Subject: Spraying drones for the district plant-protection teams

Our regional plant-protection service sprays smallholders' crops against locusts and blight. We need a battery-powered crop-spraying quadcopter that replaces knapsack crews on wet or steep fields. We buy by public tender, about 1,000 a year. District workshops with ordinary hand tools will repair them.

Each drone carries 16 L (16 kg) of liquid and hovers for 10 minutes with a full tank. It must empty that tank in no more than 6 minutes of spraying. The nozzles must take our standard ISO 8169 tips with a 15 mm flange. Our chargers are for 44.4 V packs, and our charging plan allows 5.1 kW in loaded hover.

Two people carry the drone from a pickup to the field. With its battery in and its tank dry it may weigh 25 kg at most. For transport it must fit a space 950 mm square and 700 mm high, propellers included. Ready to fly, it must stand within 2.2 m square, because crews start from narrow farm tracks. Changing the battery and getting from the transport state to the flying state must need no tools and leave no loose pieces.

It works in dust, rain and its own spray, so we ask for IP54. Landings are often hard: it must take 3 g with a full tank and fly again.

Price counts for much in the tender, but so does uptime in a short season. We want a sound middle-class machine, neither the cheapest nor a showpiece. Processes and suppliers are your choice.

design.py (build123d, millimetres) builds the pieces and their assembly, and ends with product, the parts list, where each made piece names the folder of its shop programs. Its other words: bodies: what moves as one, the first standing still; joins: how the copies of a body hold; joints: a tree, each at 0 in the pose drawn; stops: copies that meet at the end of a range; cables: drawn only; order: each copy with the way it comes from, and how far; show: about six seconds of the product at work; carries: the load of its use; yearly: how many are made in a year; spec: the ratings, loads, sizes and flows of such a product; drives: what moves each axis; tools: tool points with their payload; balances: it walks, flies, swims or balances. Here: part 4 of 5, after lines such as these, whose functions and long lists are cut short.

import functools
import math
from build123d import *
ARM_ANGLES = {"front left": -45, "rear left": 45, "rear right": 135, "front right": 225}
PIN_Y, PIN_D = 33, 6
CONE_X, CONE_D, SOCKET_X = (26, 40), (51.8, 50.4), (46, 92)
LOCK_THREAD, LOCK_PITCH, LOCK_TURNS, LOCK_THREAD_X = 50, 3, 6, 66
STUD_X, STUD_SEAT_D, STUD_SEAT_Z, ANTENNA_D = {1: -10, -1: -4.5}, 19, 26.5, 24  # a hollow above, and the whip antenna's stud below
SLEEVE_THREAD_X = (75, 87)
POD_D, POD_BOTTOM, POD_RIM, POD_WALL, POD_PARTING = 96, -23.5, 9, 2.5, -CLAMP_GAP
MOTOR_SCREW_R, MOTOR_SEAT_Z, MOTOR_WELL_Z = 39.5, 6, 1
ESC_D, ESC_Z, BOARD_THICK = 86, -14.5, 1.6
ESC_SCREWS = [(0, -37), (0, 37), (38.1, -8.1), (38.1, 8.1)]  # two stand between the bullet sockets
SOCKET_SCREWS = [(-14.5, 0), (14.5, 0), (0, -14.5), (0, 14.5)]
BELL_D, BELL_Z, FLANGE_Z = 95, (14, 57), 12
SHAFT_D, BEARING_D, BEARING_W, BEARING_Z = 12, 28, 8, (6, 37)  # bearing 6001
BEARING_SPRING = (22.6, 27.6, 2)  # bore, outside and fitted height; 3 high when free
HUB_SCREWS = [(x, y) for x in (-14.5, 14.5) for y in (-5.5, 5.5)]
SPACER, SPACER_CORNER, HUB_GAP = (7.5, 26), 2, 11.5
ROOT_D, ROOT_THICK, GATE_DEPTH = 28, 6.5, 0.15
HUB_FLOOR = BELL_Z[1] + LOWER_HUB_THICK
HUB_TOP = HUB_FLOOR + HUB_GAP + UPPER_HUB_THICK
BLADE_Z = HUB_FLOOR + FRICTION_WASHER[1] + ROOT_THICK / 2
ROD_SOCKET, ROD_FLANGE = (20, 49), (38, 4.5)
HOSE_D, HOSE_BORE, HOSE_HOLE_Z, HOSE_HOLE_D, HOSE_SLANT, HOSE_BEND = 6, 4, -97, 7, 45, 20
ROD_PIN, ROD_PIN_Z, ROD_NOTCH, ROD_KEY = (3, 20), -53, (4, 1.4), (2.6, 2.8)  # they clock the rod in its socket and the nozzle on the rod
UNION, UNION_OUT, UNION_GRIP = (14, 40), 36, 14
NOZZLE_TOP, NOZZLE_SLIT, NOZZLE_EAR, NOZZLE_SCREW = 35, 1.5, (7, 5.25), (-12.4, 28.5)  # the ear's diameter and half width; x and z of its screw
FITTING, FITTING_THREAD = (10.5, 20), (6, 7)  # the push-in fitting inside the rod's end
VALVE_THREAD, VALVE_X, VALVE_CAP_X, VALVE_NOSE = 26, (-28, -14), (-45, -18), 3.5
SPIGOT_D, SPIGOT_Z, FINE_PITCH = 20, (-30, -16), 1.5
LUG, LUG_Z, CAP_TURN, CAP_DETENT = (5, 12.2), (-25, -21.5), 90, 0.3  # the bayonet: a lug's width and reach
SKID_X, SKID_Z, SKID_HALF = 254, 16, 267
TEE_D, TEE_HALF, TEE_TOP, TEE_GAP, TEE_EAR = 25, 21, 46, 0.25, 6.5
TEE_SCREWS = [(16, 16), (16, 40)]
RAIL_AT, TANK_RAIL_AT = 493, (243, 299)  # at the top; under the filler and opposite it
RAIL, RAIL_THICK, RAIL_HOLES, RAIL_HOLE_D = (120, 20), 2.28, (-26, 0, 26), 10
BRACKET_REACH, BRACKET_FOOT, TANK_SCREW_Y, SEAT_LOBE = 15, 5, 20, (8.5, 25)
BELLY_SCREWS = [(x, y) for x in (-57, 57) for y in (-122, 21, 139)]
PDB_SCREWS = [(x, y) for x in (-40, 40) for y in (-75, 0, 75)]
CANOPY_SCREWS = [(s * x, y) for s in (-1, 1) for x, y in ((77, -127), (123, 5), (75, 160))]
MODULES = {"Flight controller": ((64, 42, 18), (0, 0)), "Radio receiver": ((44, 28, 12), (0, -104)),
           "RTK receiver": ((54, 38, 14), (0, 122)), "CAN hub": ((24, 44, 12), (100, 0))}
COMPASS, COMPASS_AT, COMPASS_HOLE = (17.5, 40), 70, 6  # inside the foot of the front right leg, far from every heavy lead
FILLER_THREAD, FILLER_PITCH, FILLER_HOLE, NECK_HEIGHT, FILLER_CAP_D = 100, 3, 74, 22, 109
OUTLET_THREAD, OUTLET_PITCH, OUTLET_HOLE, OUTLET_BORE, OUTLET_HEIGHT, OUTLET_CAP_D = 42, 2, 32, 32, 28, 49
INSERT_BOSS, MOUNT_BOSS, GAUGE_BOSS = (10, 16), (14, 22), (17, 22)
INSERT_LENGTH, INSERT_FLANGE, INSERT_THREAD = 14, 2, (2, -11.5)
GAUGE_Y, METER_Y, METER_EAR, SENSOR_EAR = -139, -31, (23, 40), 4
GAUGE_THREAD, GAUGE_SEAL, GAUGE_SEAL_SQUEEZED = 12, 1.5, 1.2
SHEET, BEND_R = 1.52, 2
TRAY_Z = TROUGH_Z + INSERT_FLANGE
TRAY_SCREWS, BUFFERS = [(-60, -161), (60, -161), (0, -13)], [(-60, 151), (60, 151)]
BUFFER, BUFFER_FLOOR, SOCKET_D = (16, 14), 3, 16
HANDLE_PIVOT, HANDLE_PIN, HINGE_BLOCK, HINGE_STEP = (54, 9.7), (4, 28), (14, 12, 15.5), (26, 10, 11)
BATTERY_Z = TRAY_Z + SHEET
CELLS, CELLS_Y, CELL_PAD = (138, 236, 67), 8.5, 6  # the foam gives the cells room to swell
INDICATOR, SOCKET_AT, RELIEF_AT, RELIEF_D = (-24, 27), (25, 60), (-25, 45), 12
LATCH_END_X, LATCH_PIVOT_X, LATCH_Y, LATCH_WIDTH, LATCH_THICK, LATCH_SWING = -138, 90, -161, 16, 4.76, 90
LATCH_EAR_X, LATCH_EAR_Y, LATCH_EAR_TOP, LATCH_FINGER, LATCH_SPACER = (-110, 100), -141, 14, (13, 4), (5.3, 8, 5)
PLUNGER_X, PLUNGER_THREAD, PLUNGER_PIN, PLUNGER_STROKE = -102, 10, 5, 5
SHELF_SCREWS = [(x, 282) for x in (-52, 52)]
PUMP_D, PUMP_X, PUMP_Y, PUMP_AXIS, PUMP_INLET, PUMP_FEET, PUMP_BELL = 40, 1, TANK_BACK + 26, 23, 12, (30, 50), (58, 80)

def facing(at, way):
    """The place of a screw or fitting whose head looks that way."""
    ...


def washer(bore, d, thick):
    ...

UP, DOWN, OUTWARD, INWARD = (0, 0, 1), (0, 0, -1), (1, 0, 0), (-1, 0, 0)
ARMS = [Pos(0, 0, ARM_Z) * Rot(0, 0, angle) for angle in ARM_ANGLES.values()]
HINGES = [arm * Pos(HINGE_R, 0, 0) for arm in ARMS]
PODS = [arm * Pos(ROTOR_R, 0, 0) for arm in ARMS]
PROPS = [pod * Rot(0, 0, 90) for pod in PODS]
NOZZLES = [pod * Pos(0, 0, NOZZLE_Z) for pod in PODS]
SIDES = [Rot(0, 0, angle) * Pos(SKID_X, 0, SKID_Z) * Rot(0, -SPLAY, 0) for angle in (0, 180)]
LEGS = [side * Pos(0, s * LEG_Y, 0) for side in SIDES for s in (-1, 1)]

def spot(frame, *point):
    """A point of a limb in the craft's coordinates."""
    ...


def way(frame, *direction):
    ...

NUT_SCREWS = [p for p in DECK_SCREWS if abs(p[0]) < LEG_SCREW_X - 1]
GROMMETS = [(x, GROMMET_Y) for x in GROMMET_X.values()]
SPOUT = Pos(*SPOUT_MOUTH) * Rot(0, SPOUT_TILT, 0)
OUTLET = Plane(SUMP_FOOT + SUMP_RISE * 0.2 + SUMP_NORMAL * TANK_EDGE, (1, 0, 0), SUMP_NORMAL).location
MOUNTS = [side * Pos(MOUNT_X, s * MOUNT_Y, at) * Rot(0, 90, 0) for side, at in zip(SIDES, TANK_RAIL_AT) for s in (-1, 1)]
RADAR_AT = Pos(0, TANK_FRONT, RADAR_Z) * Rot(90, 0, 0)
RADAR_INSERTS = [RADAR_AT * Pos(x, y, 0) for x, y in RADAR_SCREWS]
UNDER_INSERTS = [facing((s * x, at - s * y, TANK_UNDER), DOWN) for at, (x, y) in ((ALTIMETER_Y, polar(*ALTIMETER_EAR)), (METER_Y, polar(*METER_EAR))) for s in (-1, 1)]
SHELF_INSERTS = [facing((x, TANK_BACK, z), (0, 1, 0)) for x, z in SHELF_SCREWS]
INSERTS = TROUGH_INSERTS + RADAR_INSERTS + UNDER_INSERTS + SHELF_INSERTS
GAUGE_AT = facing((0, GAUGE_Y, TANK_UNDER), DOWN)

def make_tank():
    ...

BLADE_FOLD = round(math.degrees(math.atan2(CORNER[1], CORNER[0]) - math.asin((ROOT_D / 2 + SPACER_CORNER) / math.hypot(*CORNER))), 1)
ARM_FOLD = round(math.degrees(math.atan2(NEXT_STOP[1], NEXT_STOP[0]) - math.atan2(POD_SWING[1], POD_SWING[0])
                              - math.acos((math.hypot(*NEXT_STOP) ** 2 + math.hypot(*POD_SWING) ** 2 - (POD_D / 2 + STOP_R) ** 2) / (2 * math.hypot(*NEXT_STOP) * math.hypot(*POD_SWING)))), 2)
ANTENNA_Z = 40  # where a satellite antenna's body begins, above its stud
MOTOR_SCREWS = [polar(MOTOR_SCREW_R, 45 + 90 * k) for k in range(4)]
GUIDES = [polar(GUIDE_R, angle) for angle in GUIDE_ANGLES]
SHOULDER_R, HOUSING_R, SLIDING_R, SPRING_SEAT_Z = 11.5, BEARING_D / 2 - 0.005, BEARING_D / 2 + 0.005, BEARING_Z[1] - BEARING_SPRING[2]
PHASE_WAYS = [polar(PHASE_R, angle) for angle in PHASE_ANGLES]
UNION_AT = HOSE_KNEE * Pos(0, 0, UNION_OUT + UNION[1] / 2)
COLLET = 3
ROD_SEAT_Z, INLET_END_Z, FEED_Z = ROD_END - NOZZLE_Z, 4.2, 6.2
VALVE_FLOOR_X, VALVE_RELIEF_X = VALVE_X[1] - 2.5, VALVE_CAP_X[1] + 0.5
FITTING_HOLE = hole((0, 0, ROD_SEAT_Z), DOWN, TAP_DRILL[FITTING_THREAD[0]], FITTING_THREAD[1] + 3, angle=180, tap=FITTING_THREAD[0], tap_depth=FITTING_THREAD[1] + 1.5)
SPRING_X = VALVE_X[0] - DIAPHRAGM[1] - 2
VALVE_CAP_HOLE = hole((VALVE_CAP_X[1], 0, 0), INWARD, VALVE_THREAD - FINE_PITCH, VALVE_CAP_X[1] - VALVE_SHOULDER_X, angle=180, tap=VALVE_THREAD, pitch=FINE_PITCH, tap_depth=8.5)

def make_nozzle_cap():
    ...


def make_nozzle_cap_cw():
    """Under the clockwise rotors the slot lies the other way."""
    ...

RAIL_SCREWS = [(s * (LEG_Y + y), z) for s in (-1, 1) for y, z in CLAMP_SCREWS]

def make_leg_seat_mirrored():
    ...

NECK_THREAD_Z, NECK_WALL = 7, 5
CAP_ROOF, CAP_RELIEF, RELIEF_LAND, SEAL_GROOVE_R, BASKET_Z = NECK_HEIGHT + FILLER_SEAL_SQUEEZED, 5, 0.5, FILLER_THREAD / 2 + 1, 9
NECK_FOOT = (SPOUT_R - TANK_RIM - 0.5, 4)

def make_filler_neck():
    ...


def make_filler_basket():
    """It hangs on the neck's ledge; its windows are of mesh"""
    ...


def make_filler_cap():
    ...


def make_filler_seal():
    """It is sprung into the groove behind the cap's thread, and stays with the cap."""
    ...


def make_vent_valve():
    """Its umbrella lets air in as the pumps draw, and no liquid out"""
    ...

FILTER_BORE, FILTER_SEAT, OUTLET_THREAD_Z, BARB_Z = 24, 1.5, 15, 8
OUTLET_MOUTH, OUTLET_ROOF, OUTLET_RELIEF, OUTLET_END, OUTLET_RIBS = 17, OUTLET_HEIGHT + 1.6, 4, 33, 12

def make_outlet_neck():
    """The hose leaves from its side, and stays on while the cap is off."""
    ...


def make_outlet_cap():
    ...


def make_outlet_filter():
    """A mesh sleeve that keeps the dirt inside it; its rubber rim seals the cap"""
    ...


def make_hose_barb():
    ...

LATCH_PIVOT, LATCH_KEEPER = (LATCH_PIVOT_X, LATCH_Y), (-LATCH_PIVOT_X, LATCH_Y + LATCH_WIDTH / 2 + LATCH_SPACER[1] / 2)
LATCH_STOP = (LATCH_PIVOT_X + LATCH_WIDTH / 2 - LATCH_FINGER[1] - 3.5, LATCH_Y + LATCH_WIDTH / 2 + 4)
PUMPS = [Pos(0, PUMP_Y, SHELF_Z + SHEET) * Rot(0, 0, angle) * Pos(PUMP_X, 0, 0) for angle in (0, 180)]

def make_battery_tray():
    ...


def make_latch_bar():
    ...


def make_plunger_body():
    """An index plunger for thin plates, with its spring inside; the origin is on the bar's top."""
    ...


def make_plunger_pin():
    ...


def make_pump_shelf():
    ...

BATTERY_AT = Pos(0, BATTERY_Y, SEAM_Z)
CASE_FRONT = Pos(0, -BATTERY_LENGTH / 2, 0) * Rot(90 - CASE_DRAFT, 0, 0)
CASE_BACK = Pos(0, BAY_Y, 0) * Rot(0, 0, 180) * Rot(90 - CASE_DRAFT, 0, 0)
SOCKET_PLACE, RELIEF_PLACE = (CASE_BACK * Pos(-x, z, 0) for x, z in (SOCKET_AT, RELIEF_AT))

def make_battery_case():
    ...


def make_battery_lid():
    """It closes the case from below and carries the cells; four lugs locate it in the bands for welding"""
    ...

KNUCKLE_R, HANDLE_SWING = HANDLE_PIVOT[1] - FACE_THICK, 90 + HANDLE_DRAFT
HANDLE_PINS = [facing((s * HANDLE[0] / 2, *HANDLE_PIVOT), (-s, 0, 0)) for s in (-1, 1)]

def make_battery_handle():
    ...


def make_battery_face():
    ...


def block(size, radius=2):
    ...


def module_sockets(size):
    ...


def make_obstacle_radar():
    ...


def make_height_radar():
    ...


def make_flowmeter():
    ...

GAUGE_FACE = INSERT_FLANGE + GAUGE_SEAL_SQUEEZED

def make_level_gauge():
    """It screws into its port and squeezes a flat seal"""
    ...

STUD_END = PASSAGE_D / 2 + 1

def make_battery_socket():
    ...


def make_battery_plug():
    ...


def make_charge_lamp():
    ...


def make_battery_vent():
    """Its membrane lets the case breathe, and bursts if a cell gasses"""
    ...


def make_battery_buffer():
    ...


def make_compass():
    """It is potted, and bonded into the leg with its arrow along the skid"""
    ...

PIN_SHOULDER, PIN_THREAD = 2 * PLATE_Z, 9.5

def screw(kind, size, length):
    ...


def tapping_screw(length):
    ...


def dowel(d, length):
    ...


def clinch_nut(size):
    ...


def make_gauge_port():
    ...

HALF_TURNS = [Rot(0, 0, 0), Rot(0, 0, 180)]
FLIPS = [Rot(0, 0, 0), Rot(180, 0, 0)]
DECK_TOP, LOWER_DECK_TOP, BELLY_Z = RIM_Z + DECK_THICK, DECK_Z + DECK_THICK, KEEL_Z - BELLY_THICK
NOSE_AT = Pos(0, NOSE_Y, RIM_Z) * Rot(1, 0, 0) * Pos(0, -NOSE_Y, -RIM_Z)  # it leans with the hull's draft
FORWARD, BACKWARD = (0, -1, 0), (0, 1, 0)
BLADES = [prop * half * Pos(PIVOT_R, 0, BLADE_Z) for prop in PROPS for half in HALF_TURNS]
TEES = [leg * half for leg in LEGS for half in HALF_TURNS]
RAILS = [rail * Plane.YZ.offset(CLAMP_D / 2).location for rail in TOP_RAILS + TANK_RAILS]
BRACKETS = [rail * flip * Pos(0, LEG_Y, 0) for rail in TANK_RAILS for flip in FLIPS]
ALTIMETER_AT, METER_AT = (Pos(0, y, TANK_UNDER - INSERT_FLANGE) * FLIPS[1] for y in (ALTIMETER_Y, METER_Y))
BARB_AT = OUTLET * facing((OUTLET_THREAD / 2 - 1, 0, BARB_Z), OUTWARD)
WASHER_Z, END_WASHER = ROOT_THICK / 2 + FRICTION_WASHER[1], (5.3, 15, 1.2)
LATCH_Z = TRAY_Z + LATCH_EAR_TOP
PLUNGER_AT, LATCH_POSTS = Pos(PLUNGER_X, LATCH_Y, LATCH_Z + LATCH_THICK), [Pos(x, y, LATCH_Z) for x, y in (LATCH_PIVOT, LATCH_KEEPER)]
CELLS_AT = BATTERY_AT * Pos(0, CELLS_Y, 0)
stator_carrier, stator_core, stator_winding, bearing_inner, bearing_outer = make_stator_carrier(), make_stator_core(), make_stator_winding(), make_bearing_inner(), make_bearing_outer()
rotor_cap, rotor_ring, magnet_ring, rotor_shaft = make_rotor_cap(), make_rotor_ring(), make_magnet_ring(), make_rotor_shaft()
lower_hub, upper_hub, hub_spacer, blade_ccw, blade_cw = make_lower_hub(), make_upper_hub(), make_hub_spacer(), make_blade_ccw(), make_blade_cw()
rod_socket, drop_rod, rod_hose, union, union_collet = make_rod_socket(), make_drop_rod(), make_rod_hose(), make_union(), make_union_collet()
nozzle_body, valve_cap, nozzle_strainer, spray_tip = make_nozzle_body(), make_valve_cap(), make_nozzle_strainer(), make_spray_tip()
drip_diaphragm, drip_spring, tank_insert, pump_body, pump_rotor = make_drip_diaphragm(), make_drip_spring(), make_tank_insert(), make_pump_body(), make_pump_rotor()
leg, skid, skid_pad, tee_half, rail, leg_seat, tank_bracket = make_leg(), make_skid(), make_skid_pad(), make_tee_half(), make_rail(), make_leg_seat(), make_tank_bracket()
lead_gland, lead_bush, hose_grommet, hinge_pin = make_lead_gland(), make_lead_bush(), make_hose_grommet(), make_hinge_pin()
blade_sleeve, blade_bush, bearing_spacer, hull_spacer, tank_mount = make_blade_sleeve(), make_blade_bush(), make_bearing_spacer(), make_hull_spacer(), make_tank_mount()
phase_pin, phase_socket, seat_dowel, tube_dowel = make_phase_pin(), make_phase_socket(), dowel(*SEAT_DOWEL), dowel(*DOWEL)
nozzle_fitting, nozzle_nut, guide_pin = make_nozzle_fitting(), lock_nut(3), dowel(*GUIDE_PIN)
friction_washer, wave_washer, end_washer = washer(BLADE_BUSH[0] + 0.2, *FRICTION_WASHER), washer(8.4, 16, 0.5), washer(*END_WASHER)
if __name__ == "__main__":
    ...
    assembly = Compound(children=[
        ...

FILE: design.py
        *[pod * Pos(x, y, ESC_Z + BOARD_THICK) * screw("button", 3, 6) for pod in PODS for x, y in ESC_SCREWS],  # Controller screw
        *[pod * stator_carrier for pod in PODS],  # Stator carrier
        *[pod * facing((x, y, FLANGE_Z), DOWN) * guide_pin for pod in PODS for x, y in GUIDES],  # Guide pin
        *[pod * Pos(x, y, 0) * lead_bush for pod in PODS for x, y in PHASE_WAYS],  # Lead bush
        *[pod * Pos(x, y, 0) * phase_pin for pod in PODS for x, y in PHASE_WAYS],  # Phase pin
        *[pod * Pos(x, y, ESC_Z + BOARD_THICK) * phase_socket for pod in PODS for x, y in PHASE_WAYS],  # Phase socket
        *[pod * facing((x, y, MOTOR_WELL_Z), DOWN) * screw("cap", 4, 12) for pod in PODS for x, y in MOTOR_SCREWS],  # Motor screw
        *[pod * stator_core for pod in PODS],  # Stator core
        *[pod * stator_winding for pod in PODS],  # Stator winding
        *[pod * Pos(0, 0, z) * bearing_outer for pod in PODS for z in BEARING_Z],  # Bearing outer ring
        *[pod * Pos(0, 0, z) * bearing_inner for pod in PODS for z in BEARING_Z],  # Bearing inner ring
        *[pod * Pos(0, 0, BEARING_Z[0] + BEARING_W) * bearing_spacer for pod in PODS],  # Bearing spacer
        *[pod * Pos(0, 0, SPRING_SEAT_Z) * washer(*BEARING_SPRING) for pod in PODS],  # Bearing spring
        *[prop * rotor_cap for prop in PROPS],  # Rotor cap
        *[prop * rotor_ring for prop in PROPS],  # Rotor ring
        *[prop * magnet_ring for prop in PROPS],  # Magnet ring
        *[prop * rotor_shaft for prop in PROPS],  # Rotor shaft
        *[prop * Pos(0, 0, BEARING_Z[0] - END_WASHER[2]) * end_washer for prop in PROPS],  # End washer
        *[prop * facing((0, 0, BEARING_Z[0] - END_WASHER[2]), DOWN) * screw("button", 5, 10) for prop in PROPS],  # End screw
        *[prop * Pos(0, 0, BELL_Z[1]) * lower_hub for prop in PROPS],  # Lower hub
        *[prop * half * Pos(HUB_SCREWS[-1][0], 0, HUB_FLOOR) * hub_spacer for prop in PROPS for half in HALF_TURNS],  # Hub spacer
        *[prop * Pos(0, 0, HUB_FLOOR + HUB_GAP) * upper_hub for prop in PROPS],  # Upper hub
        *[prop * Pos(x, y, HUB_TOP) * screw("button", 4, 30) for prop in PROPS for x, y in HUB_SCREWS],  # Hub screw
        *[root * blade_ccw for root in BLADES[0:2] + BLADES[4:6]],  # Blade CCW
        *[root * blade_cw for root in BLADES[2:4] + BLADES[6:8]],  # Blade CW
        *[root * blade_bush for root in BLADES],  # Blade bush
        *[root * Pos(0, 0, z) * friction_washer for root in BLADES for z in (-WASHER_Z, ROOT_THICK / 2)],  # Friction washer
        *[root * Pos(0, 0, WASHER_Z) * wave_washer for root in BLADES],  # Wave washer
        *[root * Pos(0, 0, -WASHER_Z) * blade_sleeve for root in BLADES],  # Blade sleeve
        *[root * Pos(0, 0, HUB_TOP - BLADE_Z) * screw("button", 5, 20) for root in BLADES],  # Blade screw
        *[pod * Pos(0, 0, POD_BOTTOM) * rod_socket for pod in PODS],  # Rod socket
        *[pod * facing((x, y, POD_BOTTOM - ROD_FLANGE[1]), DOWN) * screw("cap", 3, 8) for pod in PODS for x, y in SOCKET_SCREWS],  # Socket screw
        *[pod * drop_rod for pod in PODS],  # Drop rod
        *[pod * facing((0, -ROD_PIN[1] / 2, ROD_PIN_Z), BACKWARD) * dowel(*ROD_PIN) for pod in PODS],  # Rod pin
        *[pod * rod_hose for pod in PODS],  # Rod hose
        *[pod * UNION_AT * union for pod in PODS],  # Union
        *[pod * UNION_AT * flip * Pos(0, 0, UNION[1] / 2 - COLLET) * union_collet for pod in PODS for flip in FLIPS],  # Union collet
        *[nozzle * nozzle_body for nozzle in NOZZLES],  # Nozzle body
        *[nozzle * Pos(0, 0, ROD_SEAT_Z) * nozzle_fitting for nozzle in NOZZLES],  # Nozzle fitting
        *[nozzle * facing((NOZZLE_SCREW[0], NOZZLE_EAR[1], NOZZLE_SCREW[1]), BACKWARD) * screw("cap", 3, 16) for nozzle in NOZZLES],  # Nozzle screw
        *[nozzle * facing((NOZZLE_SCREW[0], -NOZZLE_EAR[1], NOZZLE_SCREW[1]), FORWARD) * nozzle_nut for nozzle in NOZZLES],  # Nozzle nut
        *[nozzle * drip_diaphragm for nozzle in NOZZLES],  # Drip diaphragm
        *[nozzle * facing((SPRING_X, 0, 0), INWARD) * drip_spring for nozzle in NOZZLES],  # Drip spring
        *[nozzle * valve_cap for nozzle in NOZZLES],  # Valve cap
        *[nozzle * nozzle_strainer for nozzle in NOZZLES],  # Nozzle strainer
        *[nozzle * Rot(0, 0, -angle) * spray_tip for nozzle, angle in zip(NOZZLES, ARM_ANGLES.values())],  # Spray tip
        *[nozzle * make_nozzle_cap() for nozzle in NOZZLES[::2]],  # Nozzle cap
        *[nozzle * make_nozzle_cap_cw() for nozzle in NOZZLES[1::2]],  # Nozzle cap CW
        *[at * leg for at in LEGS],  # Leg
        LEGS[3] * Pos(0, 0, COMPASS_AT) * make_compass(),  # Compass-1
        *[at * Pos(0, 0, RAIL_AT) * leg_seat for at in LEGS[1::2]],  # Leg seat
        *[at * Pos(0, 0, RAIL_AT) * make_leg_seat_mirrored() for at in LEGS[::2]],  # Leg seat mirrored
        *[side * skid for side in SIDES],  # Skid
        *[side * half * facing((0, -SKID_HALF, 0), BACKWARD) * skid_pad for side in SIDES for half in HALF_TURNS],  # Skid pad
        *[tee * tee_half for tee in TEES],  # Tee half
        *[tee * facing((TEE_GAP + TEE_EAR, y, z), OUTWARD) * tapping_screw(13) for tee in TEES for y, z in TEE_SCREWS],  # Tee screw
        *[at * rail for at in RAILS],  # Rail
        *[at * Pos(x, y, RAIL_THICK) * screw("button", 3, 16) for at in RAILS for x, y in RAIL_SCREWS],  # Rail screw
        *[at * tank_bracket for at in BRACKETS],  # Tank bracket
        *[at * facing((BRACKET_FOOT - BRACKET_REACH, TANK_SCREW_Y, 0), OUTWARD) * screw("cap", 4, 16) for at in BRACKETS],  # Tank screw
        Location() * make_tank(),  # Tank-1
        *[at * tank_insert for at in INSERTS],  # Tank insert
        *[at * tank_mount for at in MOUNTS],  # Tank mount
        SPOUT * make_filler_neck(),  # Filler neck-1
        SPOUT * make_filler_basket(),  # Filler basket-1
        SPOUT * Pos(0, 0, NECK_HEIGHT) * make_filler_seal(),  # Filler seal-1
        SPOUT * make_filler_cap(),  # Filler cap-1
        SPOUT * make_vent_valve(),  # Vent valve-1
        OUTLET * make_outlet_neck(),  # Outlet neck-1
        OUTLET * make_outlet_filter(),  # Outlet filter-1
        OUTLET * make_outlet_cap(),  # Outlet cap-1
        BARB_AT * make_hose_barb(),  # Hose barb-1
        RADAR_AT * Pos(0, 0, INSERT_FLANGE) * make_obstacle_radar(),  # Obstacle radar-1
        ALTIMETER_AT * make_height_radar(),  # Height radar-1
        METER_AT * make_flowmeter(),  # Flowmeter-1
        GAUGE_AT * make_gauge_port(),  # Gauge port-1
        GAUGE_AT * Pos(0, 0, INSERT_FLANGE) * washer(GAUGE_THREAD, GAUGE_BOSS[1] - 2, GAUGE_SEAL),  # Gauge seal-1
        GAUGE_AT * make_level_gauge(),  # Level gauge-1
        *[at * Pos(0, 0, INSERT_FLANGE + SENSOR_EAR) * screw("button", 4, 16) for at in RADAR_INSERTS + UNDER_INSERTS],  # Sensor screw
        Location() * make_pump_shelf(),  # Pump shelf-1
        *[at * Pos(0, 0, INSERT_FLANGE + SHEET) * screw("button", 4, 12) for at in SHELF_INSERTS],  # Shelf screw
        *[pump * pump_body for pump in PUMPS],  # Pump body
        *[pump * Pos(0, 0, PUMP_AXIS) * pump_rotor for pump in PUMPS],  # Pump rotor
        *[pump * facing((x, 0, -SHEET), DOWN) * screw("button", 4, 8) for pump in PUMPS for x in PUMP_FEET],  # Pump screw
        Pos(0, 0, TRAY_Z) * make_battery_tray(),  # Battery tray-1
        *[Pos(x, y, BATTERY_Z) * screw("button", 4, 12) for x, y in TRAY_SCREWS],  # Tray screw
        *[Pos(x, y, BATTERY_Z) * make_battery_buffer() for x, y in BUFFERS],  # Battery buffer
        *[Pos(x, y, BATTERY_Z + BUFFER_FLOOR) * screw("button", 4, 16) for x, y in BUFFERS],  # Buffer screw
        *[at * facing((0, 0, -SHEET), DOWN) * clinch_nut(5) for at in LATCH_POSTS],  # Latch nut
        *[at * washer(*LATCH_SPACER) for at in LATCH_POSTS],  # Latch spacer
        *[at * Pos(0, 0, LATCH_SPACER[2]) * end_washer for at in LATCH_POSTS],  # Latch washer
        *[at * Pos(0, 0, LATCH_SPACER[2] + END_WASHER[2]) * screw("button", 5, 10) for at in LATCH_POSTS],  # Latch screw
        facing((*LATCH_STOP, LATCH_Z - SHEET), DOWN) * clinch_nut(4),  # Stop nut-1
        Pos(*LATCH_STOP, LATCH_Z) * screw("cap", 4, 5),  # Stop screw-1
        LATCH_POSTS[0] * make_latch_bar(),  # Latch bar-1
        PLUNGER_AT * make_plunger_body(),  # Plunger body-1
        PLUNGER_AT * make_plunger_pin(),  # Plunger pin-1
        BATTERY_AT * make_battery_case(),  # Battery case-1
        BATTERY_AT * make_battery_lid(),  # Battery lid-1
        BATTERY_AT * CASE_FRONT * make_battery_face(),  # Battery face-1
        BATTERY_AT * CASE_FRONT * make_battery_handle(),  # Battery handle-1

        *[BATTERY_AT * CASE_FRONT * pin * dowel(*HANDLE_PIN) for pin in HANDLE_PINS],  # Handle pin
        BATTERY_AT * CASE_FRONT * Pos(*INDICATOR) * make_charge_lamp(),  # Charge lamp-1
        CELLS_AT * block(CELLS, 4),  # Cell pack-1
        CELLS_AT * Pos(0, 0, CELLS[2]) * block((CELLS[0] - 4, CELLS[1] - 4, CELL_PAD), 4),  # Cell pad-1
        BATTERY_AT * RELIEF_PLACE * make_battery_vent(),  # Battery vent-1
        BATTERY_AT * SOCKET_PLACE * make_battery_socket(),  # Battery socket-1
        BATTERY_AT * SOCKET_PLACE * make_battery_plug(),  # Battery plug-1
    ])


# ---- Pieces

def made(name, material, finish, **more):
    return {name: {"folder": name.lower().replace(" ", "_"), "material": material, "finish": finish, **more}}


def unit(name, what, material, finish, grams, **more):
    return {name: {"bought": what, "material": material, "finish": finish, "grams": grams, **more}}


def standard(what, *names, material="stainless steel 304", finish="blackened steel"):
    return {name: {"bought": what, "material": material, "finish": finish} for name in names}


def thread(male, d, pitch, start, end, axis=UP):
    return {"male": male, "d": d, "pitch": pitch, "from": [start * k for k in axis], "to": [end * k for k in axis]}


ALLOY, EXTRUDED, SHEET_ALLOY, DIE_CAST = "aluminium 6061-T6", "aluminium 6063-T6", "aluminium 5052-H32", "aluminium A380"
NYLON, EPDM, STAINLESS = "PA6-GF30", "rubber EPDM", "stainless steel 304"
BLACK, GRAPHITE, BLACK_PLASTIC, DARK_PLASTIC, WHITE_PLASTIC = "#1e1e20 paint", "#38383b paint", "#1e1e20 plastic", "#353538 plastic", "#ececee plastic"
STATOR, PUMP, CONNECTOR, PUSH_IN = ("wound stator 87 x 30, 36 slots, 80 rpm/V, 44.4 V 3000 W", "brushless pump motor 44.4 V 60 W with driver and diaphragm head, 2.5 L/min, IP67",
                                    "latching anti-spark battery connector 60 V 150 A, 300 A peak, with four data pins", "push-in union 6 mm")
PLUNGER = "index plunger M10 x 1 for thin plates, pin 5, stroke 5, with its spring"
PIECES = {
    # the canopy's gasket and the skids' pads are closed-cell EPDM foam, and the tank's HDPE is UV-stabilised
    **made("Hull", NYLON, DARK_PLASTIC), **made("Canopy", "ASA", "#46464a plastic"), **made("Canopy gasket", "foam", "black rubber"),
    **made("Nose panel", "ASA", BLACK_PLASTIC), **made("Belly cover", DIE_CAST, BLACK),
    **made("Upper deck", ALLOY, BLACK), **made("Lower deck", ALLOY, BLACK), **made("Arm seat", EXTRUDED, "aluminium"), **made("Hull spacer", ALLOY, "aluminium"),
    **made("Distribution board", "FR4", "green plastic"), **made("Motor controller", "FR4", "green plastic"),
    **made("Inner tube", ALLOY, BLACK), **made("Outer tube", ALLOY, BLACK), **made("Hinge base", DIE_CAST, GRAPHITE),
    **made("Hinge arm", DIE_CAST, GRAPHITE, threads=[thread(True, LOCK_THREAD, LOCK_PITCH, LOCK_THREAD_X, SOCKET_X[1], OUTWARD)]),
    **made("Lock sleeve", EXTRUDED, "dark grey hard anodised aluminium", threads=[thread(False, LOCK_THREAD, LOCK_PITCH, *SLEEVE_THREAD_X, OUTWARD)]),
    **made("Pod base", DIE_CAST, BLACK), **made("Pod clamp", DIE_CAST, BLACK), **made("Lamp lens", "PC", "#3cf02c plastic"),
    **made("Stator carrier", DIE_CAST, BLACK), **made("Rotor cap", DIE_CAST, BLACK), **made("Rotor ring", "mild steel S235", BLACK), **made("Rotor shaft", "stainless steel 420", "stainless steel"),
    **made("Lower hub", "aluminium 7075-T6", "aluminium"), **made("Upper hub", "aluminium 7075-T6", "aluminium"), **made("Hub spacer", ALLOY, BLACK),
    **made("Blade sleeve", "stainless steel 303", "stainless steel"), **made("Blade bush", "brass C360", "brass"), **made("Bearing spacer", ALLOY, "aluminium"),
    **made("Blade CCW", NYLON, "#2a2a2c plastic"), **made("Blade CW", NYLON, "#2a2a2c plastic"),
    **made("Rod socket", NYLON, BLACK_PLASTIC), **made("Drop rod", ALLOY, BLACK),
    **made("Nozzle body", NYLON, BLACK_PLASTIC, threads=[thread(True, VALVE_THREAD, FINE_PITCH, VALVE_X[0] + VALVE_NOSE + 1, VALVE_RELIEF_X, OUTWARD),
                                                         thread(False, FITTING_THREAD[0], 1, ROD_SEAT_Z, ROD_SEAT_Z - FITTING_HOLE["tap_depth"])]),
    **made("Nozzle cap", "PP", "#14a868 plastic"), **made("Nozzle cap CW", "PP", "#14a868 plastic"),
    **made("Valve cap", "PP", BLACK_PLASTIC, threads=[thread(False, VALVE_THREAD, FINE_PITCH, VALVE_CAP_X[1], VALVE_CAP_X[1] - VALVE_CAP_HOLE["tap_depth"], OUTWARD)]),
    **made("Drip diaphragm", EPDM, "black rubber"), **made("Drip spring", STAINLESS, "stainless steel"),
    **made("Leg", ALLOY, BLACK), **made("Skid", ALLOY, BLACK), **made("Skid pad", "foam", "black rubber"), **made("Tee half", NYLON, BLACK_PLASTIC),
    **made("Rail", ALLOY, GRAPHITE), **made("Leg seat", EXTRUDED, BLACK), **made("Leg seat mirrored", EXTRUDED, BLACK), **made("Tank bracket", EXTRUDED, BLACK),
    **made("Tank", "HDPE", WHITE_PLASTIC), **made("Filler seal", EPDM, "black rubber"),
    **made("Filler neck", "HDPE", WHITE_PLASTIC, threads=[thread(True, FILLER_THREAD, FILLER_PITCH, NECK_FOOT[1], NECK_HEIGHT)]),
    **made("Filler cap", "PP", DARK_PLASTIC, threads=[thread(False, FILLER_THREAD, FILLER_PITCH, NECK_THREAD_Z, CAP_ROOF - CAP_RELIEF)]),
    **made("Outlet neck", "HDPE", WHITE_PLASTIC, threads=[thread(True, OUTLET_THREAD, OUTLET_PITCH, OUTLET_THREAD_Z, OUTLET_HEIGHT)]),
    **made("Outlet cap", "PP", "#d0d2d6 plastic", threads=[thread(False, OUTLET_THREAD, OUTLET_PITCH, OUTLET_MOUTH, OUTLET_ROOF - OUTLET_RELIEF)]),
    **made("Pump shelf", SHEET_ALLOY, BLACK), **made("Battery tray", SHEET_ALLOY, BLACK),
    **made("Latch bar", ALLOY, BLACK, threads=[{**thread(False, PLUNGER_THREAD, 1, 0, 0), "from": [PLUNGER_X - LATCH_PIVOT_X, 0, LATCH_THICK], "to": [PLUNGER_X - LATCH_PIVOT_X, 0, 0]}]),
    **made("Battery case", "PC-ABS V0", DARK_PLASTIC), **made("Battery lid", "PC-ABS V0", DARK_PLASTIC), **made("Battery face", "PC-ABS V0", BLACK_PLASTIC),
    **made("Battery handle", NYLON, BLACK_PLASTIC),
    **unit("Stator core", STATOR, "electrical steel M270-35A", "steel", 337), **unit("Stator winding", STATOR, "copper", "copper", 195),
    **unit("Magnet ring", "ring of 42 NdFeB magnets N45SH, 91.5 x 87.6 x 30", "NdFeB", "nickel", 111),
    **unit("Pump body", PUMP, NYLON, BLACK_PLASTIC, 270, threads=[{"male": False, "d": 4, "pitch": 0.7, "from": [x, 0, 0], "to": [x, 0, 9]} for x in PUMP_FEET]),
    **unit("Pump rotor", PUMP, "steel", BLACK, 70),
    **unit("Cell pack", "lithium polymer pack 12S 44.4 V 22 Ah 25 C with protection, balancer, fuse, thermistor, charge gauge and CAN", "lithium polymer", "aluminium", 5600),
    **unit("Cell pad", "self-adhesive foam pad 134 x 232 x 6", "foam", "black rubber", 7),
    **unit("Battery vent", "pressure vent 12 mm with a bursting membrane", "PA6", BLACK_PLASTIC, 1.5),
    **unit("Battery socket", CONNECTOR, "PA6", BLACK_PLASTIC, 22), **unit("Battery plug", CONNECTOR, "PA6", BLACK_PLASTIC, 26),
    **unit("Charge lamp", "green panel lamp 7 mm, 5 V 0.05 W", "PC", "#20e090 plastic", 2),
    **unit("Flight controller", "flight controller with IMU and barometer, 12 V 5 W", ALLOY, GRAPHITE, 90),
    **unit("Radio receiver", "radio and video link 2.4 GHz, 12 V 4 W", "ABS", DARK_PLASTIC, 30), **unit("RTK receiver", "dual RTK receiver, 12 V 2 W", ALLOY, GRAPHITE, 55),
    **unit("CAN hub", "CAN and power hub, 12 V 0.5 W", "ABS", DARK_PLASTIC, 15), **unit("Status lamp", "status lamp 12 V 1 W, IP67", "PC", "clear", 8),
    **unit("Camera", "pilot's camera 12 V 1.5 W, IP67", "ABS", BLACK_PLASTIC, 12), **unit("Headlamp", "LED lamp 12 V 2 W, IP67", "PC", "#606068 plastic", 5),
    **unit("Obstacle radar", "obstacle radar 24 GHz, 12 V 3 W, IP67", "PC", "#303033 plastic", 80), **unit("Height radar", "height radar 24 GHz, 12 V 1.5 W, IP67", "PC", DARK_PLASTIC, 50),
    **unit("Flowmeter", "turbine flowmeter 0.5 to 8 L/min, 12 V 0.2 W", "acetal (POM)", BLACK_PLASTIC, 55),
    **unit("Level gauge", "level probe M12 x 1.5, 12 V 0.2 W", "PP", BLACK_PLASTIC, 40, threads=[thread(True, GAUGE_THREAD, FINE_PITCH, GAUGE_FACE, 1 - GAUGE_THREAD)]),
    **unit("Gauge port", "spin-weld port M12 x 1.5", "HDPE", WHITE_PLASTIC, 2, threads=[thread(False, GAUGE_THREAD, FINE_PITCH, INSERT_FLANGE, -GAUGE_THREAD)]),
    **unit("Gauge seal", "flat seal 12 x 20 x 1.5", EPDM, "black rubber", 0.4), **unit("Vent valve", "push-in umbrella vent valve for a hole of 8, opens inward at 10 mbar", EPDM, "black rubber", 0.6),
    **unit("Filler basket", "filler strainer basket 69 x 60, 18 mesh", "PP", BLACK_PLASTIC, 16),
    **unit("RTK antenna", "helix RTK antenna with M6 stud and gasket", "ABS", BLACK_PLASTIC, 22, threads=[thread(True, 6, 1, STUD_END, ANTENNA_Z)]),
    **unit("Whip antenna", "whip antenna 2.4 GHz with M6 stud", "TPU", BLACK_PLASTIC, 12, threads=[thread(True, 6, 1, -STUD_END, -STUD_SEAT_Z)]),
    **unit("Rod hose", "PU hose 6 x 4", "TPU", "clear", 3, tube=HOSE_D), **unit("Union", PUSH_IN, "PBT-GF30", BLACK_PLASTIC, 5), **unit("Union collet", PUSH_IN, "acetal (POM)", "#2058d8 plastic", 0.5),
    **unit("Spray tip", "flat fan spray tip 110-02, ISO 8169, with flats", "acetal (POM)", "#14a868 plastic", 2), **unit("Nozzle strainer", "nozzle strainer 50 mesh, ISO 8169, with gasket rim", EPDM, "black rubber", 2),
    **unit("Outlet filter", "tank strainer 30 mesh with gasket rim", EPDM, "black rubber", 8), **unit("Hose barb", "spin-weld barb for a hose of 6 mm bore", "HDPE", WHITE_PLASTIC, 1),
    **unit("Gap pad", "self-adhesive thermal gap pad 16 x 60 x 1.5, 3 W/mK", "silicone", "grey rubber", 3), **unit("Grommet", "grommet 18 x 15 for a wall of 2", EPDM, "black rubber", 1),
    **unit("Deck grommet", "grommet 18 x 15 for a wall of 2.3", EPDM, "black rubber", 1), **unit("Lead bush", "insulating bush for a 4 mm bullet plug, for a hole of 7", "PA6", WHITE_PLASTIC, 0.5),
    **unit("Phase pin", "gold-plated bullet plug 4 mm, 80 A", "brass", "gold", 2), **unit("Phase socket", "gold-plated bullet socket 4 mm for a board, 80 A", "brass", "gold", 2.4),
    **{key: entry for name, leads in (("Arm bung", 4), ("Right bung", 5)) for key, entry in unit(name, f"split cable entry 40 x 10, pierced for {leads} leads", "foam", "black rubber", 3).items()},
    **unit("Lead gland", "cable gland insert 17 x 6 with strain relief for three leads", EPDM, "black rubber", 1.6),
    **unit("Hose grommet", "grommet 16 x 13 for a wall of 1.2", EPDM, "black rubber", 0.5), **unit("Compass grommet", "grommet 6 x 3 for a wall of 2.7", EPDM, "black rubber", 0.2),
    **unit("Compass", "potted CAN compass 17.5 x 40, 12 V 0.2 W, IP67", "ABS", BLACK_PLASTIC, 12), **unit("Handle pin", "grooved pin ISO 8745 4 x 28", STAINLESS, "blackened steel", 2.7),
    **unit("Bearing spring", "wave spring for a bearing of 28, 3 free, 65 N at 2", "stainless spring steel 301", "stainless steel", 0.9),
    **unit("Nozzle fitting", "push-in fitting 6 mm to M6 with gasket and hex socket, 10 bar", "stainless steel 316", "stainless steel", 7, threads=[thread(True, FITTING_THREAD[0], 1, 0, -FITTING_THREAD[1])]),
    **unit("Battery buffer", "rubber buffer 16 x 14 with a steel sleeve for M4", EPDM, "black rubber", 3), **unit("Latch spacer", "spacer 8 x 5.3 x 5", STAINLESS, "stainless steel", 1.1),
    **unit("Hinge bush", "flanged plain bush 6 x 8 x 8, steel-backed PTFE", "steel", "steel", 1.7), **unit("Friction washer", "washer 8.2 x 22 x 2", "PTFE", WHITE_PLASTIC, 1.4),
    **unit("End washer", "washer ISO 7093 for M5", STAINLESS, "stainless steel", 1.4), **unit("Latch washer", "large washer ISO 7093 for M5, black", STAINLESS, "blackened steel", 1.4),
    **unit("Tank insert", "spin-weld boss 16 x 10 with a blind brass insert M4", "HDPE", WHITE_PLASTIC, 2.6, threads=[thread(False, 4, 0.7, *INSERT_THREAD)]),
    **unit("Tank mount", "spin-weld boss 22 x 14 with a blind brass insert M4", "HDPE", WHITE_PLASTIC, 5, threads=[thread(False, 4, 0.7, *INSERT_THREAD)]),
    **unit("Hinge pin", "shoulder screw ISO 7379 6 x 60, M5", STAINLESS, "blackened steel", 17, threads=[thread(True, 5, 0.8, -PIN_SHOULDER, -PIN_SHOULDER - PIN_THREAD)]),
    **unit("Plunger body", PLUNGER, STAINLESS, "blackened steel", 7, threads=[thread(True, PLUNGER_THREAD, 1, 0, 0.3 - LATCH_THICK)]), **unit("Plunger pin", PLUNGER, STAINLESS, BLACK_PLASTIC, 8),
    **standard("ISO2338 3x6", "Tube dowel"), **standard("ISO2338 5x12", "Seat dowel"), **standard("ISO4762 M4x5", "Stop screw"),
    **standard("ISO2338 3x16", "Guide pin"), **standard("ISO2338 3x20", "Rod pin"), **standard("ISO4762 M3x16", "Nozzle screw"), **standard("ISO10511 M3", "Nozzle nut"),
    **standard("ISO4762 M3x8", "Canopy screw", "Socket screw"), **standard("ISO4762 M4x12", "Leg seat screw", "Motor screw"), **standard("ISO4762 M4x14", "Pod screw"),
    **standard("ISO4762 M4x16", "Pinch screw", "Tank screw"), **standard("ISO7380 M3x16", "Rail screw"),
    **standard("ISO4762 M4x55", "Deck screw"), **standard("ISO4762 M4x60", "Through screw"),
    **standard("ISO7380 M3x6", "Board screw", "Controller screw"), **standard("ISO7380 M4x8", "Pump screw"), **standard("ISO7380 M4x30", "Hub screw"), **standard("ISO7380 M5x10", "End screw", "Latch screw"),
    **standard("ISO7380 M5x20", "Blade screw"), **standard("ISO7380 M4x12", "Shelf screw", "Tray screw"), **standard("ISO7380 M4x16", "Sensor screw", "Buffer screw"),
    **standard("TAPPING 2.9x9.5", "Belly screw"), **standard("TAPPING 2.9x13", "Nose screw", "Tee screw"),
    **standard("CLINCH M3", "Canopy nut"), **standard("CLINCH M4", "Deck nut", "Stop nut"), **standard("CLINCH M5", "Latch nut"), **standard("ISO7040 M5", "Hinge nut"), **standard("ISO7040 M6", "Antenna nut"), **standard("DIN137 M8", "Wave washer"),  # form A
    # the bearings are 6001-2RS C3, with rubber seals and the wider clearance
    **standard("BEARING 6001", "Bearing inner ring", "Bearing outer ring", material="bearing steel 100Cr6", finish="steel"), **standard("ORING 41x3", "Arm collar", material=EPDM, finish="black rubber"),
    **standard("ORING 47x2", "Lock ring", material=EPDM, finish="black rubber"),
}


def copies(name, count=1, of=0):
    """The copies of a piece that belong to limb number `of`, which has `count` of them."""
    return [f"{name}-{of * count + n + 1}" for n in range(count)]


def share(k, *pieces):
    """Limb k's copies of several pieces, each a name or (name, count)."""
    return [copy for piece in pieces for copy in copies(*((piece, 1) if isinstance(piece, str) else piece), k)]


def joined(kind, host, *guests):
    return [[guest, host, kind] for guest in guests]


def blades_of(k):
    return copies(f"Blade {'CW' if k % 2 else 'CCW'}", 2, k // 2)


def roots_of(k):
    return list(zip(blades_of(k), copies("Blade bush", 2, k)))


def cap_of(k):
    return f"Nozzle cap{' CW' * (k % 2)}-{k // 2 + 1}"


def dowels_of(k):
    """An arm's dowels in seat, hinge base, hinge arm and pod."""
    return copies("Tube dowel", 4, k)


BUNGS = ["Arm bung-1", "Arm bung-2", "Right bung-1", "Arm bung-3"]
LEG_SEATS = [f"{name}-{side}" for side in (1, 2) for name in ("Leg seat mirrored", "Leg seat")]


# ---- Joints

BODIES, JOINTS, STOPS, DRIVES = {"frame": ["Hull-1"]}, [], [], []
UNLOCKED, STOWED = 360 * LOCK_TURNS, 85
for k, name in enumerate(ARM_ANGLES):
    n, arm, sleeve, rotor = k + 1, f"{name} arm", f"{name} sleeve", f"{name} rotor"
    BODIES[arm] = share(k, "Hinge arm", ("Hinge bush", 2), "Outer tube", "Pod base", "Pod clamp", ("Pod screw", 4), "Lamp lens", "Gap pad", "Motor controller", ("Controller screw", 4),
                        "Lock ring", ("Guide pin", 2), "Bearing spring", "Rod pin", "Nozzle fitting", "Nozzle screw", "Nozzle nut",
                        "Hose grommet", "Lead gland", ("Lead bush", 3), ("Phase pin", 3), ("Phase socket", 3), "Stator carrier", ("Motor screw", 4), "Stator core", "Stator winding", ("Bearing outer ring", 2),
                        "Rod socket", ("Socket screw", 4), "Drop rod", "Rod hose", "Union", ("Union collet", 2), "Nozzle body", "Drip diaphragm", "Drip spring", "Valve cap", "Nozzle strainer", "Spray tip")
    BODIES[arm] += [cap_of(k), *dowels_of(k)[2:]]
    BODIES[sleeve] = share(k, "Lock sleeve")
    BODIES[rotor] = share(k, "Rotor cap", "Rotor ring", "Magnet ring", "Rotor shaft", ("Bearing inner ring", 2), "Bearing spacer", "End washer", "End screw", "Lower hub", ("Hub spacer", 2),
                          "Upper hub", ("Hub screw", 4), ("Friction washer", 4), ("Wave washer", 2), ("Blade sleeve", 2), ("Blade screw", 2))
    JOINTS += [{"name": f"{name} fold", "type": "hinge", "on": "frame", "moves": arm, "at": spot(HINGES[k], 0, PIN_Y, 0), "axis": UP, "range": [0, ARM_FOLD],
                "after": {f"{name} lock": UNLOCKED, f"{name} blade 1": STOWED, f"{name} blade 2": -STOWED}},
               # done up, the sleeve's cone wedges on both half shells with 4 mm of travel to spare; the cone's friction and an O-ring keep it there
               {"name": f"{name} lock", "type": "screw", "on": arm, "moves": sleeve, "at": spot(HINGES[k], 0, 0, 0), "axis": way(HINGES[k], *OUTWARD),
                "pitch": LOCK_PITCH, "range": [0, UNLOCKED], "comes_out": True, "holds_by": [f"Lock ring-{n}", f"Lock sleeve-{n}"]},
               {"name": rotor, "type": "hinge", "on": arm, "moves": rotor, "at": spot(PODS[k], 0, 0, 0), "axis": DOWN if k % 2 else UP}]
    STOPS += [{"joint": f"{name} fold", "at": 0, "between": [f"Hinge arm-{n}", f"Hinge base-{n}"]},
              {"joint": f"{name} fold", "at": ARM_FOLD, "between": [f"Pod base-{n}", f"Hinge base-{n % 4 + 1}"]}]
    # 14.7 kPa of shear in the air gap and 44 A give the rated torque; with a full tank the rear rotors hover at 4.9 to 5 N m
    DRIVES.append({"joint": rotor, "by": [f"Stator core-{n}", f"Magnet ring-{n}"], "rated": 5.25, "peak": 8.75, "speed": 18600})
    for b, copy in enumerate(blades_of(k)):
        pivot = f"{name} blade {b + 1}"
        BODIES[pivot] = [copy, f"Blade bush-{2 * k + b + 1}"]
        JOINTS.append({"name": pivot, "type": "hinge", "on": rotor, "moves": pivot, "at": spot(BLADES[2 * k + b], 0, 0, 0), "axis": UP, "range": [-BLADE_FOLD, BLADE_FOLD],
                       "holds_by": [f"Friction washer-{4 * k + 2 * b + 2}", copy]})
        STOPS += [{"joint": pivot, "at": s * BLADE_FOLD, "between": [copy, f"Hub spacer-{2 * k + b + 1}"]} for s in (-1, 1)]
PUMP_NAMES = ["left pump", "right pump"]
for n, (name, pump) in enumerate(zip(PUMP_NAMES, PUMPS), 1):
    BODIES[name] = [f"Pump rotor-{n}"]
    JOINTS.append({"name": name, "type": "hinge", "on": "frame", "moves": name, "at": spot(pump, PUMP_BELL[0], 0, PUMP_AXIS), "axis": way(pump, *OUTWARD)})
    DRIVES.append({"joint": name, "by": [f"Pump body-{n}", f"Pump rotor-{n}"], "rated": 0.2, "peak": 0.4, "speed": 18000})
# the plunger's knob is lifted, and the bar swings forward out of the battery's way; nothing comes loose
BODIES.update({"latch": ["Latch bar-1", "Plunger body-1"], "plunger": ["Plunger pin-1"]})
JOINTS += [{"name": "latch", "type": "hinge", "on": "frame", "moves": "latch", "at": (*LATCH_PIVOT, LATCH_Z), "axis": UP, "range": [0, LATCH_SWING],
            "after": {"plunger": PLUNGER_STROKE}, "holds_by": ["Plunger pin-1", "Battery tray-1"]},
           {"name": "plunger", "type": "slide", "on": "latch", "moves": "plunger", "at": spot(PLUNGER_AT, 0, 0, 0), "axis": UP, "range": [0, PLUNGER_STROKE],
            "holds_by": ["Plunger pin-1", "Plunger body-1"]}]
STOPS += [{"joint": "latch", "at": at, "between": ["Latch bar-1", stop]} for at, stop in ((0, "Latch spacer-2"), (LATCH_SWING, "Stop screw-1"))]
BODIES["handle"] = ["Battery handle-1"]
JOINTS.append({"name": "handle", "type": "hinge", "on": "frame", "moves": "handle", "at": spot(BATTERY_AT * CASE_FRONT, 0, *HANDLE_PIVOT), "axis": INWARD, "range": [0, HANDLE_SWING],
               "after": {"plunger": PLUNGER_STROKE, "latch": LATCH_SWING}, "holds_by": "hand"})
STOPS += [{"joint": "handle", "at": at, "between": ["Battery handle-1", "Battery face-1"]} for at in (0, HANDLE_SWING)]

# The lower bearing's outer ring takes retaining compound as well as its press fit, since the carrier grows warm
# Every screw in a tapped hole takes threadlocker, which is listed only for those that turn with the rotors
JOINS = [*joined("press", "Upper deck-1", *copies("Canopy nut", len(CANOPY_SCREWS))), *joined("press", "Lower deck-1", *copies("Deck nut", len(NUT_SCREWS))),
         *joined("glue", "Lower deck-1", *share(0, *MODULES)), *joined("glue", "Nose panel-1", "Camera-1", *copies("Headlamp", 2)),
         *joined("glue", "Belly cover-1", "Status lamp-1"), *joined("snap", "Belly cover-1", *copies("Grommet", len(GROMMETS))), *joined("snap", "Lower deck-1", "Deck grommet-1"),
         *joined("snap", "Hull-1", "Compass grommet-1"), *joined("glue", "Leg-4", "Compass-1"), *joined("press", "Battery face-1", *copies("Handle pin", 2)),
         *joined("weld", "Tank-1", "Filler neck-1", "Outlet neck-1", "Gauge port-1", *copies("Tank insert", len(INSERTS)), *copies("Tank mount", len(MOUNTS))),
         *joined("weld", "Outlet neck-1", "Hose barb-1"), *joined("snap", "Filler cap-1", "Filler seal-1", "Vent valve-1"), *joined("rests", "Filler neck-1", "Filler basket-1"),
         *joined("weld", "Battery case-1", "Battery lid-1", "Battery face-1"), *joined("glue", "Battery case-1", "Battery socket-1", "Battery vent-1", "Charge lamp-1"),
         *joined("glue", "Cell pack-1", "Cell pad-1"), *joined("glue", "Battery lid-1", "Cell pack-1"), *joined("press", "Battery tray-1", *copies("Latch nut", 2), "Stop nut-1"),
         *(join for n in range(8) for join in joined("press", f"Arm seat-{n + 1}", *copies("Seat dowel", 2, n)))]
for k in range(4):
    n, side = k + 1, k // 2 + 1
    JOINS += [*joined("clamp", f"Inner tube-{n}", *share(k, ("Arm seat", 2), "Hinge base")), *joined("press", f"Inner tube-{n}", f"Arm collar-{n}", BUNGS[k]),
              *([pin, host, "press"] for pin, host in zip(dowels_of(k), (f"Arm seat-{2 * k + 1}", *share(k, "Hinge base", "Hinge arm", "Pod base")))),
              *([pin, bush, "glue"] for pin, bush in zip(copies("Phase pin", 3, k), copies("Lead bush", 3, k))), *joined("solder", f"Motor controller-{n}", *copies("Phase socket", 3, k)),
              *([root, bush, "overmould"] for root, bush in roots_of(k)),
              *joined("snap", f"Nozzle body-{n}", cap_of(k)), *joined("press", f"Nozzle body-{n}", f"Nozzle strainer-{n}"),
              *joined("press", f"Hinge arm-{n}", *copies("Hinge bush", 2, k)), *joined("glue", f"Hinge arm-{n}", f"Outer tube-{n}"),
              *joined("clamp", f"Outer tube-{n}", *share(k, "Pod base", "Pod clamp")), *joined("glue", f"Pod base-{n}", f"Lamp lens-{n}", f"Gap pad-{n}"),
              *joined("glue", f"Stator carrier-{n}", *share(k, "Stator core", ("Lead bush", 3))), *joined("press", f"Stator carrier-{n}", f"Bearing outer ring-{2 * k + 1}", *copies("Guide pin", 2, k)),
              *joined("press", f"Pod base-{n}", f"Lead gland-{n}"), *joined("snap", f"Outer tube-{n}", f"Hose grommet-{n}"),
              *joined("press", f"Rotor shaft-{n}", *share(k, "Rotor cap", ("Bearing inner ring", 2))), *joined("glue", f"Rotor ring-{n}", *share(k, "Rotor cap", "Magnet ring")),
              *joined("glue", f"Rotor shaft-{n}", f"End screw-{n}"), *joined("glue", f"Rotor cap-{n}", *copies("Hub screw", 4, k)), *joined("glue", f"Lower hub-{n}", *copies("Blade screw", 2, k)),
              *joined("glue", f"Drop rod-{n}", f"Rod socket-{n}"), *joined("press", f"Rod socket-{n}", f"Rod pin-{n}"), *joined("clamp", f"Drop rod-{n}", f"Nozzle body-{n}"),
              *joined("press", f"Rod hose-{n}", *share(k, "Union", "Nozzle fitting")),  # in each a collet grips the hose, and an O-ring seals on it
              *joined("press", f"Skid-{side}", f"Skid pad-{n}"),
              *joined("clamp", f"Skid-{side}", *copies("Tee half", 2, k)),
              *joined("clamp", f"Leg-{n}", *copies("Tee half", 2, k), LEG_SEATS[k], f"Tank bracket-{n + 1 - 2 * (k % 2)}")]


# ---- Order of assembly

def put(names, towards=None, travel=30, frame=Location()):
    step = {"put": [names] if isinstance(names, str) else names}
    return {**step, "from": way(frame, *towards), "travel": travel} if towards else step


def group(name, *steps):
    return {"group": name, "steps": list(steps)}


def pod_steps(k):
    """Rotor, motor, nozzle, pod and propeller are built on the bench."""
    n, pod = k + 1, PODS[k]
    (lower_outer, upper_outer), (lower_inner, upper_inner) = (copies(f"Bearing {ring} ring", 2, k) for ring in ("outer", "inner"))
    washers = copies("Friction washer", 4, k)
    return [group(f"rotor {n}", put(f"Rotor cap-{n}"), put(f"Rotor shaft-{n}", UP, 50), put(f"Rotor ring-{n}", DOWN, 45), put(f"Magnet ring-{n}", DOWN, 40)),
            group(f"motor {n}", put(f"Stator carrier-{n}"), put(share(k, ("Lead bush", 3), ("Guide pin", 2)), DOWN), put(share(k, "Stator core", "Stator winding"), UP), put(copies("Phase pin", 3, k), DOWN),
                  put([lower_outer, lower_inner], DOWN), put(share(k, "Bearing spacer", "Bearing spring"), UP, 40), put([upper_outer, upper_inner], UP),
                  put(f"@rotor {n}", UP, 50), put(f"End washer-{n}", DOWN), put(f"End screw-{n}", DOWN)),
            group(f"cap {n}", put(cap_of(k)), put(f"Spray tip-{n}", UP, 40)),
            group(f"nozzle {n}", put(f"Nozzle body-{n}"), *(put(copy, INWARD, 40, pod) for copy in share(k, "Drip diaphragm", "Drip spring", "Valve cap")), put(f"Nozzle strainer-{n}", DOWN),
                  {**put(f"@cap {n}", DOWN), "turn": {"at": spot(pod, 0, 0, 0), "axis": DOWN, "angle": CAP_TURN}}, put(f"Nozzle fitting-{n}", UP), put(f"Drop rod-{n}", UP),
                  put(f"Nozzle screw-{n}", BACKWARD, 30, pod), put(f"Nozzle nut-{n}", FORWARD, 20, pod),
                  {"put": [f"Rod hose-{n}"], "in_place": "threaded"},  # it is fed down the rod and pushed into the fitting before the rod goes home
                  put(share(k, "Union", ("Union collet", 2)), UP, 20, pod * UNION_AT)),
            # supply and signal leads are threaded through the gland and soldered to the board before it goes in; their plugs pass through the tubes
            group(f"controller {n}", put(f"Motor controller-{n}"), put(copies("Phase socket", 3, k), UP)),
            group(f"pod {n}", put(f"Pod base-{n}"), put(f"Lead gland-{n}", INWARD, 80, pod), put(dowels_of(k)[3], DOWN),
                  *(put(names, UP, 45) for names in (f"Gap pad-{n}", f"@controller {n}", copies("Controller screw", 4, k), f"@motor {n}")),
                  put(copies("Motor screw", 4, k), DOWN, 50), put(f"Lamp lens-{n}", OUTWARD, 20, pod), put(f"Rod socket-{n}", DOWN), put(copies("Socket screw", 4, k), DOWN, 60), put(f"@nozzle {n}", DOWN, 60),
                  put(f"Rod pin-{n}", BACKWARD, 30, pod)),
            *(group(root, put(bush), put(root, UP)) for root, bush in roots_of(k)),
            group(f"propeller {n}", put(f"Lower hub-{n}"),
                  *(put(names, UP) for names in (share(k, ("Hub spacer", 2), ("Blade sleeve", 2)), washers[::2], *(f"@{root}" for root in blades_of(k)), washers[1::2],
                                                 copies("Wave washer", 2, k), f"Upper hub-{n}", copies("Blade screw", 2, k))))]


def arm_steps(k):
    n, hinge = k + 1, HINGES[k]
    upper_bush, lower_bush = copies("Hinge bush", 2, k)
    return [put(f"Arm collar-{n}", OUTWARD, 200, hinge), put(f"Hinge base-{n}", OUTWARD, 60, hinge), put(dowels_of(k)[1], UP), put(copies("Pinch screw", 2, k), BACKWARD, 30, hinge),
            group(f"outer arm {n}", put(f"Hinge arm-{n}"), put(upper_bush, UP), put(lower_bush, DOWN), {"put": [f"Lock ring-{n}"], "in_place": "opened"},
                  put(f"Outer tube-{n}", OUTWARD, 60, hinge), put(dowels_of(k)[2], DOWN)),
            put(f"@outer arm {n}", OUTWARD, 60, hinge), put(f"Hinge pin-{n}", UP, 80), put(f"Hinge nut-{n}", DOWN), put(f"Lock sleeve-{n}", OUTWARD, 380, hinge),
            put(f"Hose grommet-{n}", DOWN, 15),
            *pod_steps(k), {"put": [f"@pod {n}"], "path": [[0, 0, -5], way(hinge, 90, 0, 0)]}, put(f"Pod clamp-{n}", UP, 60), put(copies("Pod screw", 4, k), UP),
            put(f"@propeller {n}", UP), put(copies("Hub screw", 4, k), UP, 40)]


def gear_steps(k):
    """Two legs and a skid, with the tank's brackets and their rail; they slide up into the leg seats."""
    n, side = k + 1, SIDES[k]
    legs, halves, screws, pads = copies("Leg", 2, k), copies("Tee half", 4, k), copies("Tee screw", 8, k), copies("Skid pad", 2, k)
    return [group(f"gear {n}", put(f"Skid-{n}"), put(halves[1::2], INWARD, 30, side), put(legs[0], UP, 50, side), put("@compass leg" if k else legs[1], UP, 50, side),
                  put(halves[::2], OUTWARD, 30, side),
                  put(screws[0:2] + screws[4:6], OUTWARD, 30, side), put(screws[2:4] + screws[6:8], INWARD, 30, side), put(pads[0], FORWARD, 140, side), put(pads[1], BACKWARD, 140, side),
                  put(copies("Tank bracket", 2, k), UP, 300, side), put(f"Rail-{k + 3}", OUTWARD, 15, side), put(copies("Rail screw", 4, k + 2), OUTWARD, 20, side)),
            {"put": [f"@gear {n}"], "path": [way(side, 0, 0, -32), way(side, 150, 0, 0)]}, put(f"Rail-{n}", OUTWARD, 15, side), put(copies("Rail screw", 4, k), OUTWARD, 20, side)]


sensor_screws, seats = copies("Sensor screw", 8), copies("Arm seat", 8)
ORDER = [
    put("Hull-1"), put("Compass grommet-1", DOWN),
    group("nose", put("Nose panel-1"), put(["Camera-1", *copies("Headlamp", 2)], BACKWARD, 40, NOSE_AT)), put("@nose", FORWARD), put(copies("Nose screw", 2), BACKWARD, 20, NOSE_AT),
    group("lower deck", put("Lower deck-1"), put(copies("Deck nut", len(NUT_SCREWS)) + ["Deck grommet-1"], DOWN), put(share(0, *MODULES), UP)), put("@lower deck", UP, 70),
    put(copies("Hull spacer", 8), DOWN), put(LEG_SEATS, DOWN, 40), put(copies("Leg seat screw", 4), UP, 70),
    *(group(seat, put(seat), put(copies("Seat dowel", 2, n), DOWN if n % 2 else UP)) for n, seat in enumerate(seats)), *(put(f"@{seat}", UP, 60) for seat in seats[1::2]),
    *(step for k, arm in enumerate(ARMS) for step in (put(f"Inner tube-{k + 1}", OUTWARD, 120, arm), put(BUNGS[k], INWARD, 15, arm), put(f"@{seats[2 * k]}", UP, 40), put(dowels_of(k)[0], UP))),
    group("upper deck", put("Upper deck-1"), put(copies("Canopy nut", len(CANOPY_SCREWS)), DOWN)), put("@upper deck", UP),
    put(copies("Deck screw", len(NUT_SCREWS)) + copies("Through screw", 4), UP, 70),
    group("belly", put("Belly cover-1"), put(copies("Grommet", len(GROMMETS)) + ["Status lamp-1"], DOWN), put("Distribution board-1", UP), put(copies("Board screw", len(PDB_SCREWS)), UP)),
    put("@belly", DOWN), put(copies("Belly screw", len(BELLY_SCREWS)), DOWN),
    group("outlet", put("Outlet neck-1"), put("Hose barb-1", UP, 20, BARB_AT)),
    group("tray", put("Battery tray-1"), put([*copies("Latch nut", 2), "Stop nut-1"], DOWN)),
    group("tank", put("Tank-1"), *(put(f"Tank insert-{n}", UP, 20, at) for n, at in enumerate(INSERTS, 1)), *(put(f"Tank mount-{n}", UP, 20, at) for n, at in enumerate(MOUNTS, 1)),
          put("Filler neck-1", UP, 30, SPOUT), *(put(copy, UP, 45, OUTLET) for copy in ("@outlet", "Outlet filter-1", "Outlet cap-1")),
          *(put(copy, DOWN, 115) for copy in ("Gauge port-1", "Gauge seal-1", "Level gauge-1")),
          put("Obstacle radar-1", FORWARD), put(sensor_screws[:4], FORWARD), put(["Height radar-1", "Flowmeter-1"], DOWN), put(sensor_screws[4:], DOWN),
          put("Pump shelf-1", BACKWARD), put(copies("Shelf screw", len(SHELF_SCREWS)), BACKWARD),
          *(put(share(k, "Pump body", "Pump rotor"), UP, 80) for k in range(2)), put(copies("Pump screw", 4), DOWN),
          *(put(names, UP, 50) for names in ("@tray", copies("Battery buffer", 2), share(0, ("Buffer screw", 2), ("Tray screw", len(TRAY_SCREWS)))))),
    group("compass leg", put("Leg-4"), put("Compass-1", DOWN, 110, SIDES[1])), *gear_steps(1), put("@tank", OUTWARD, 300), *gear_steps(0),
    *(put(copies("Tank screw", 2, k), OUTWARD, 25, side) for k, side in enumerate(SIDES)),
    group("filler cap", put("Filler cap-1"), put("Filler seal-1", DOWN, 25, SPOUT), put("Vent valve-1", UP, 20, SPOUT)), put("Filler basket-1", UP, 80, SPOUT), put("@filler cap", UP, 25, SPOUT),
    *(step for k in range(4) for step in arm_steps(k)),

    put("Whip antenna-1", DOWN),
    group("canopy", put("Canopy-1"), put(copies("RTK antenna", 2), UP), put(copies("Antenna nut", 2), DOWN)),
    put("Canopy gasket-1", UP), put("@canopy", UP), put(copies("Canopy screw", len(CANOPY_SCREWS)), UP),
    group("cells", put("Battery lid-1"), put("Cell pack-1", UP), put("Cell pad-1", UP)),
    group("battery", put("Battery case-1"), put(["Battery vent-1", "Battery socket-1"], UP, 20, CASE_BACK), put("Battery face-1", FORWARD), put("Charge lamp-1", UP, 50, CASE_FRONT), put("@cells", DOWN, 90),
          put("Battery handle-1", UP, 30, CASE_FRONT), put("Handle pin-1", INWARD, 40), put("Handle pin-2", OUTWARD, 40)),
    group("latch", put("Latch bar-1"), put(["Plunger body-1", "Plunger pin-1"], UP)), put("@battery", FORWARD, 380),
    *(put(names, UP) for names in ("Stop screw-1", "@latch", copies("Latch spacer", 2), copies("Latch washer", 2), copies("Latch screw", 2))), put("Battery plug-1", UP, 20, SOCKET_PLACE),
]


# ---- Cables and hoses
# Each grey or white lead has cores for supply, return and signal in one sheath
# Ties hold them together along the tank and under the decks; these are not drawn

def lead(d, finish, *corners, then=("frame", [])):
    """A cable from corner to corner, with bends of 3.2 d; `then` is a further body and the corners on it."""
    bodies = ["frame"] * len(corners) + [then[0]] * len(then[1])
    points = [Vector(p) for p in (*corners, *then[1])]
    legs = [(b - a).normalized() for a, b in zip(points, points[1:])]
    through = [(bodies[0], points[0], legs[0])]
    for body, corner, before, after in zip(bodies[1:], points[1:], legs, legs[1:]):
        run = 3.2 * d * math.tan(math.radians(before.get_angle(after)) / 2)
        through += [(body, corner - before * run, before), (body, corner + after * run, after)] if run > 0.3 else [(body, corner, after)]
    through.append((bodies[-1], points[-1], legs[-1]))
    return {"d": d, "finish": finish, "through": [[body, list(at), list(heading)] for body, at, heading in through]}


def socket(name, number, rise):
    """A lead's end in a module's socket, and the corner above it."""
    size, (x, y) = MODULES[name]
    dx, dy, top = module_sockets(size)[number]
    return [(x + dx, y + dy, LOWER_DECK_TOP + top - 2.5), (x + dx, y + dy, rise)]
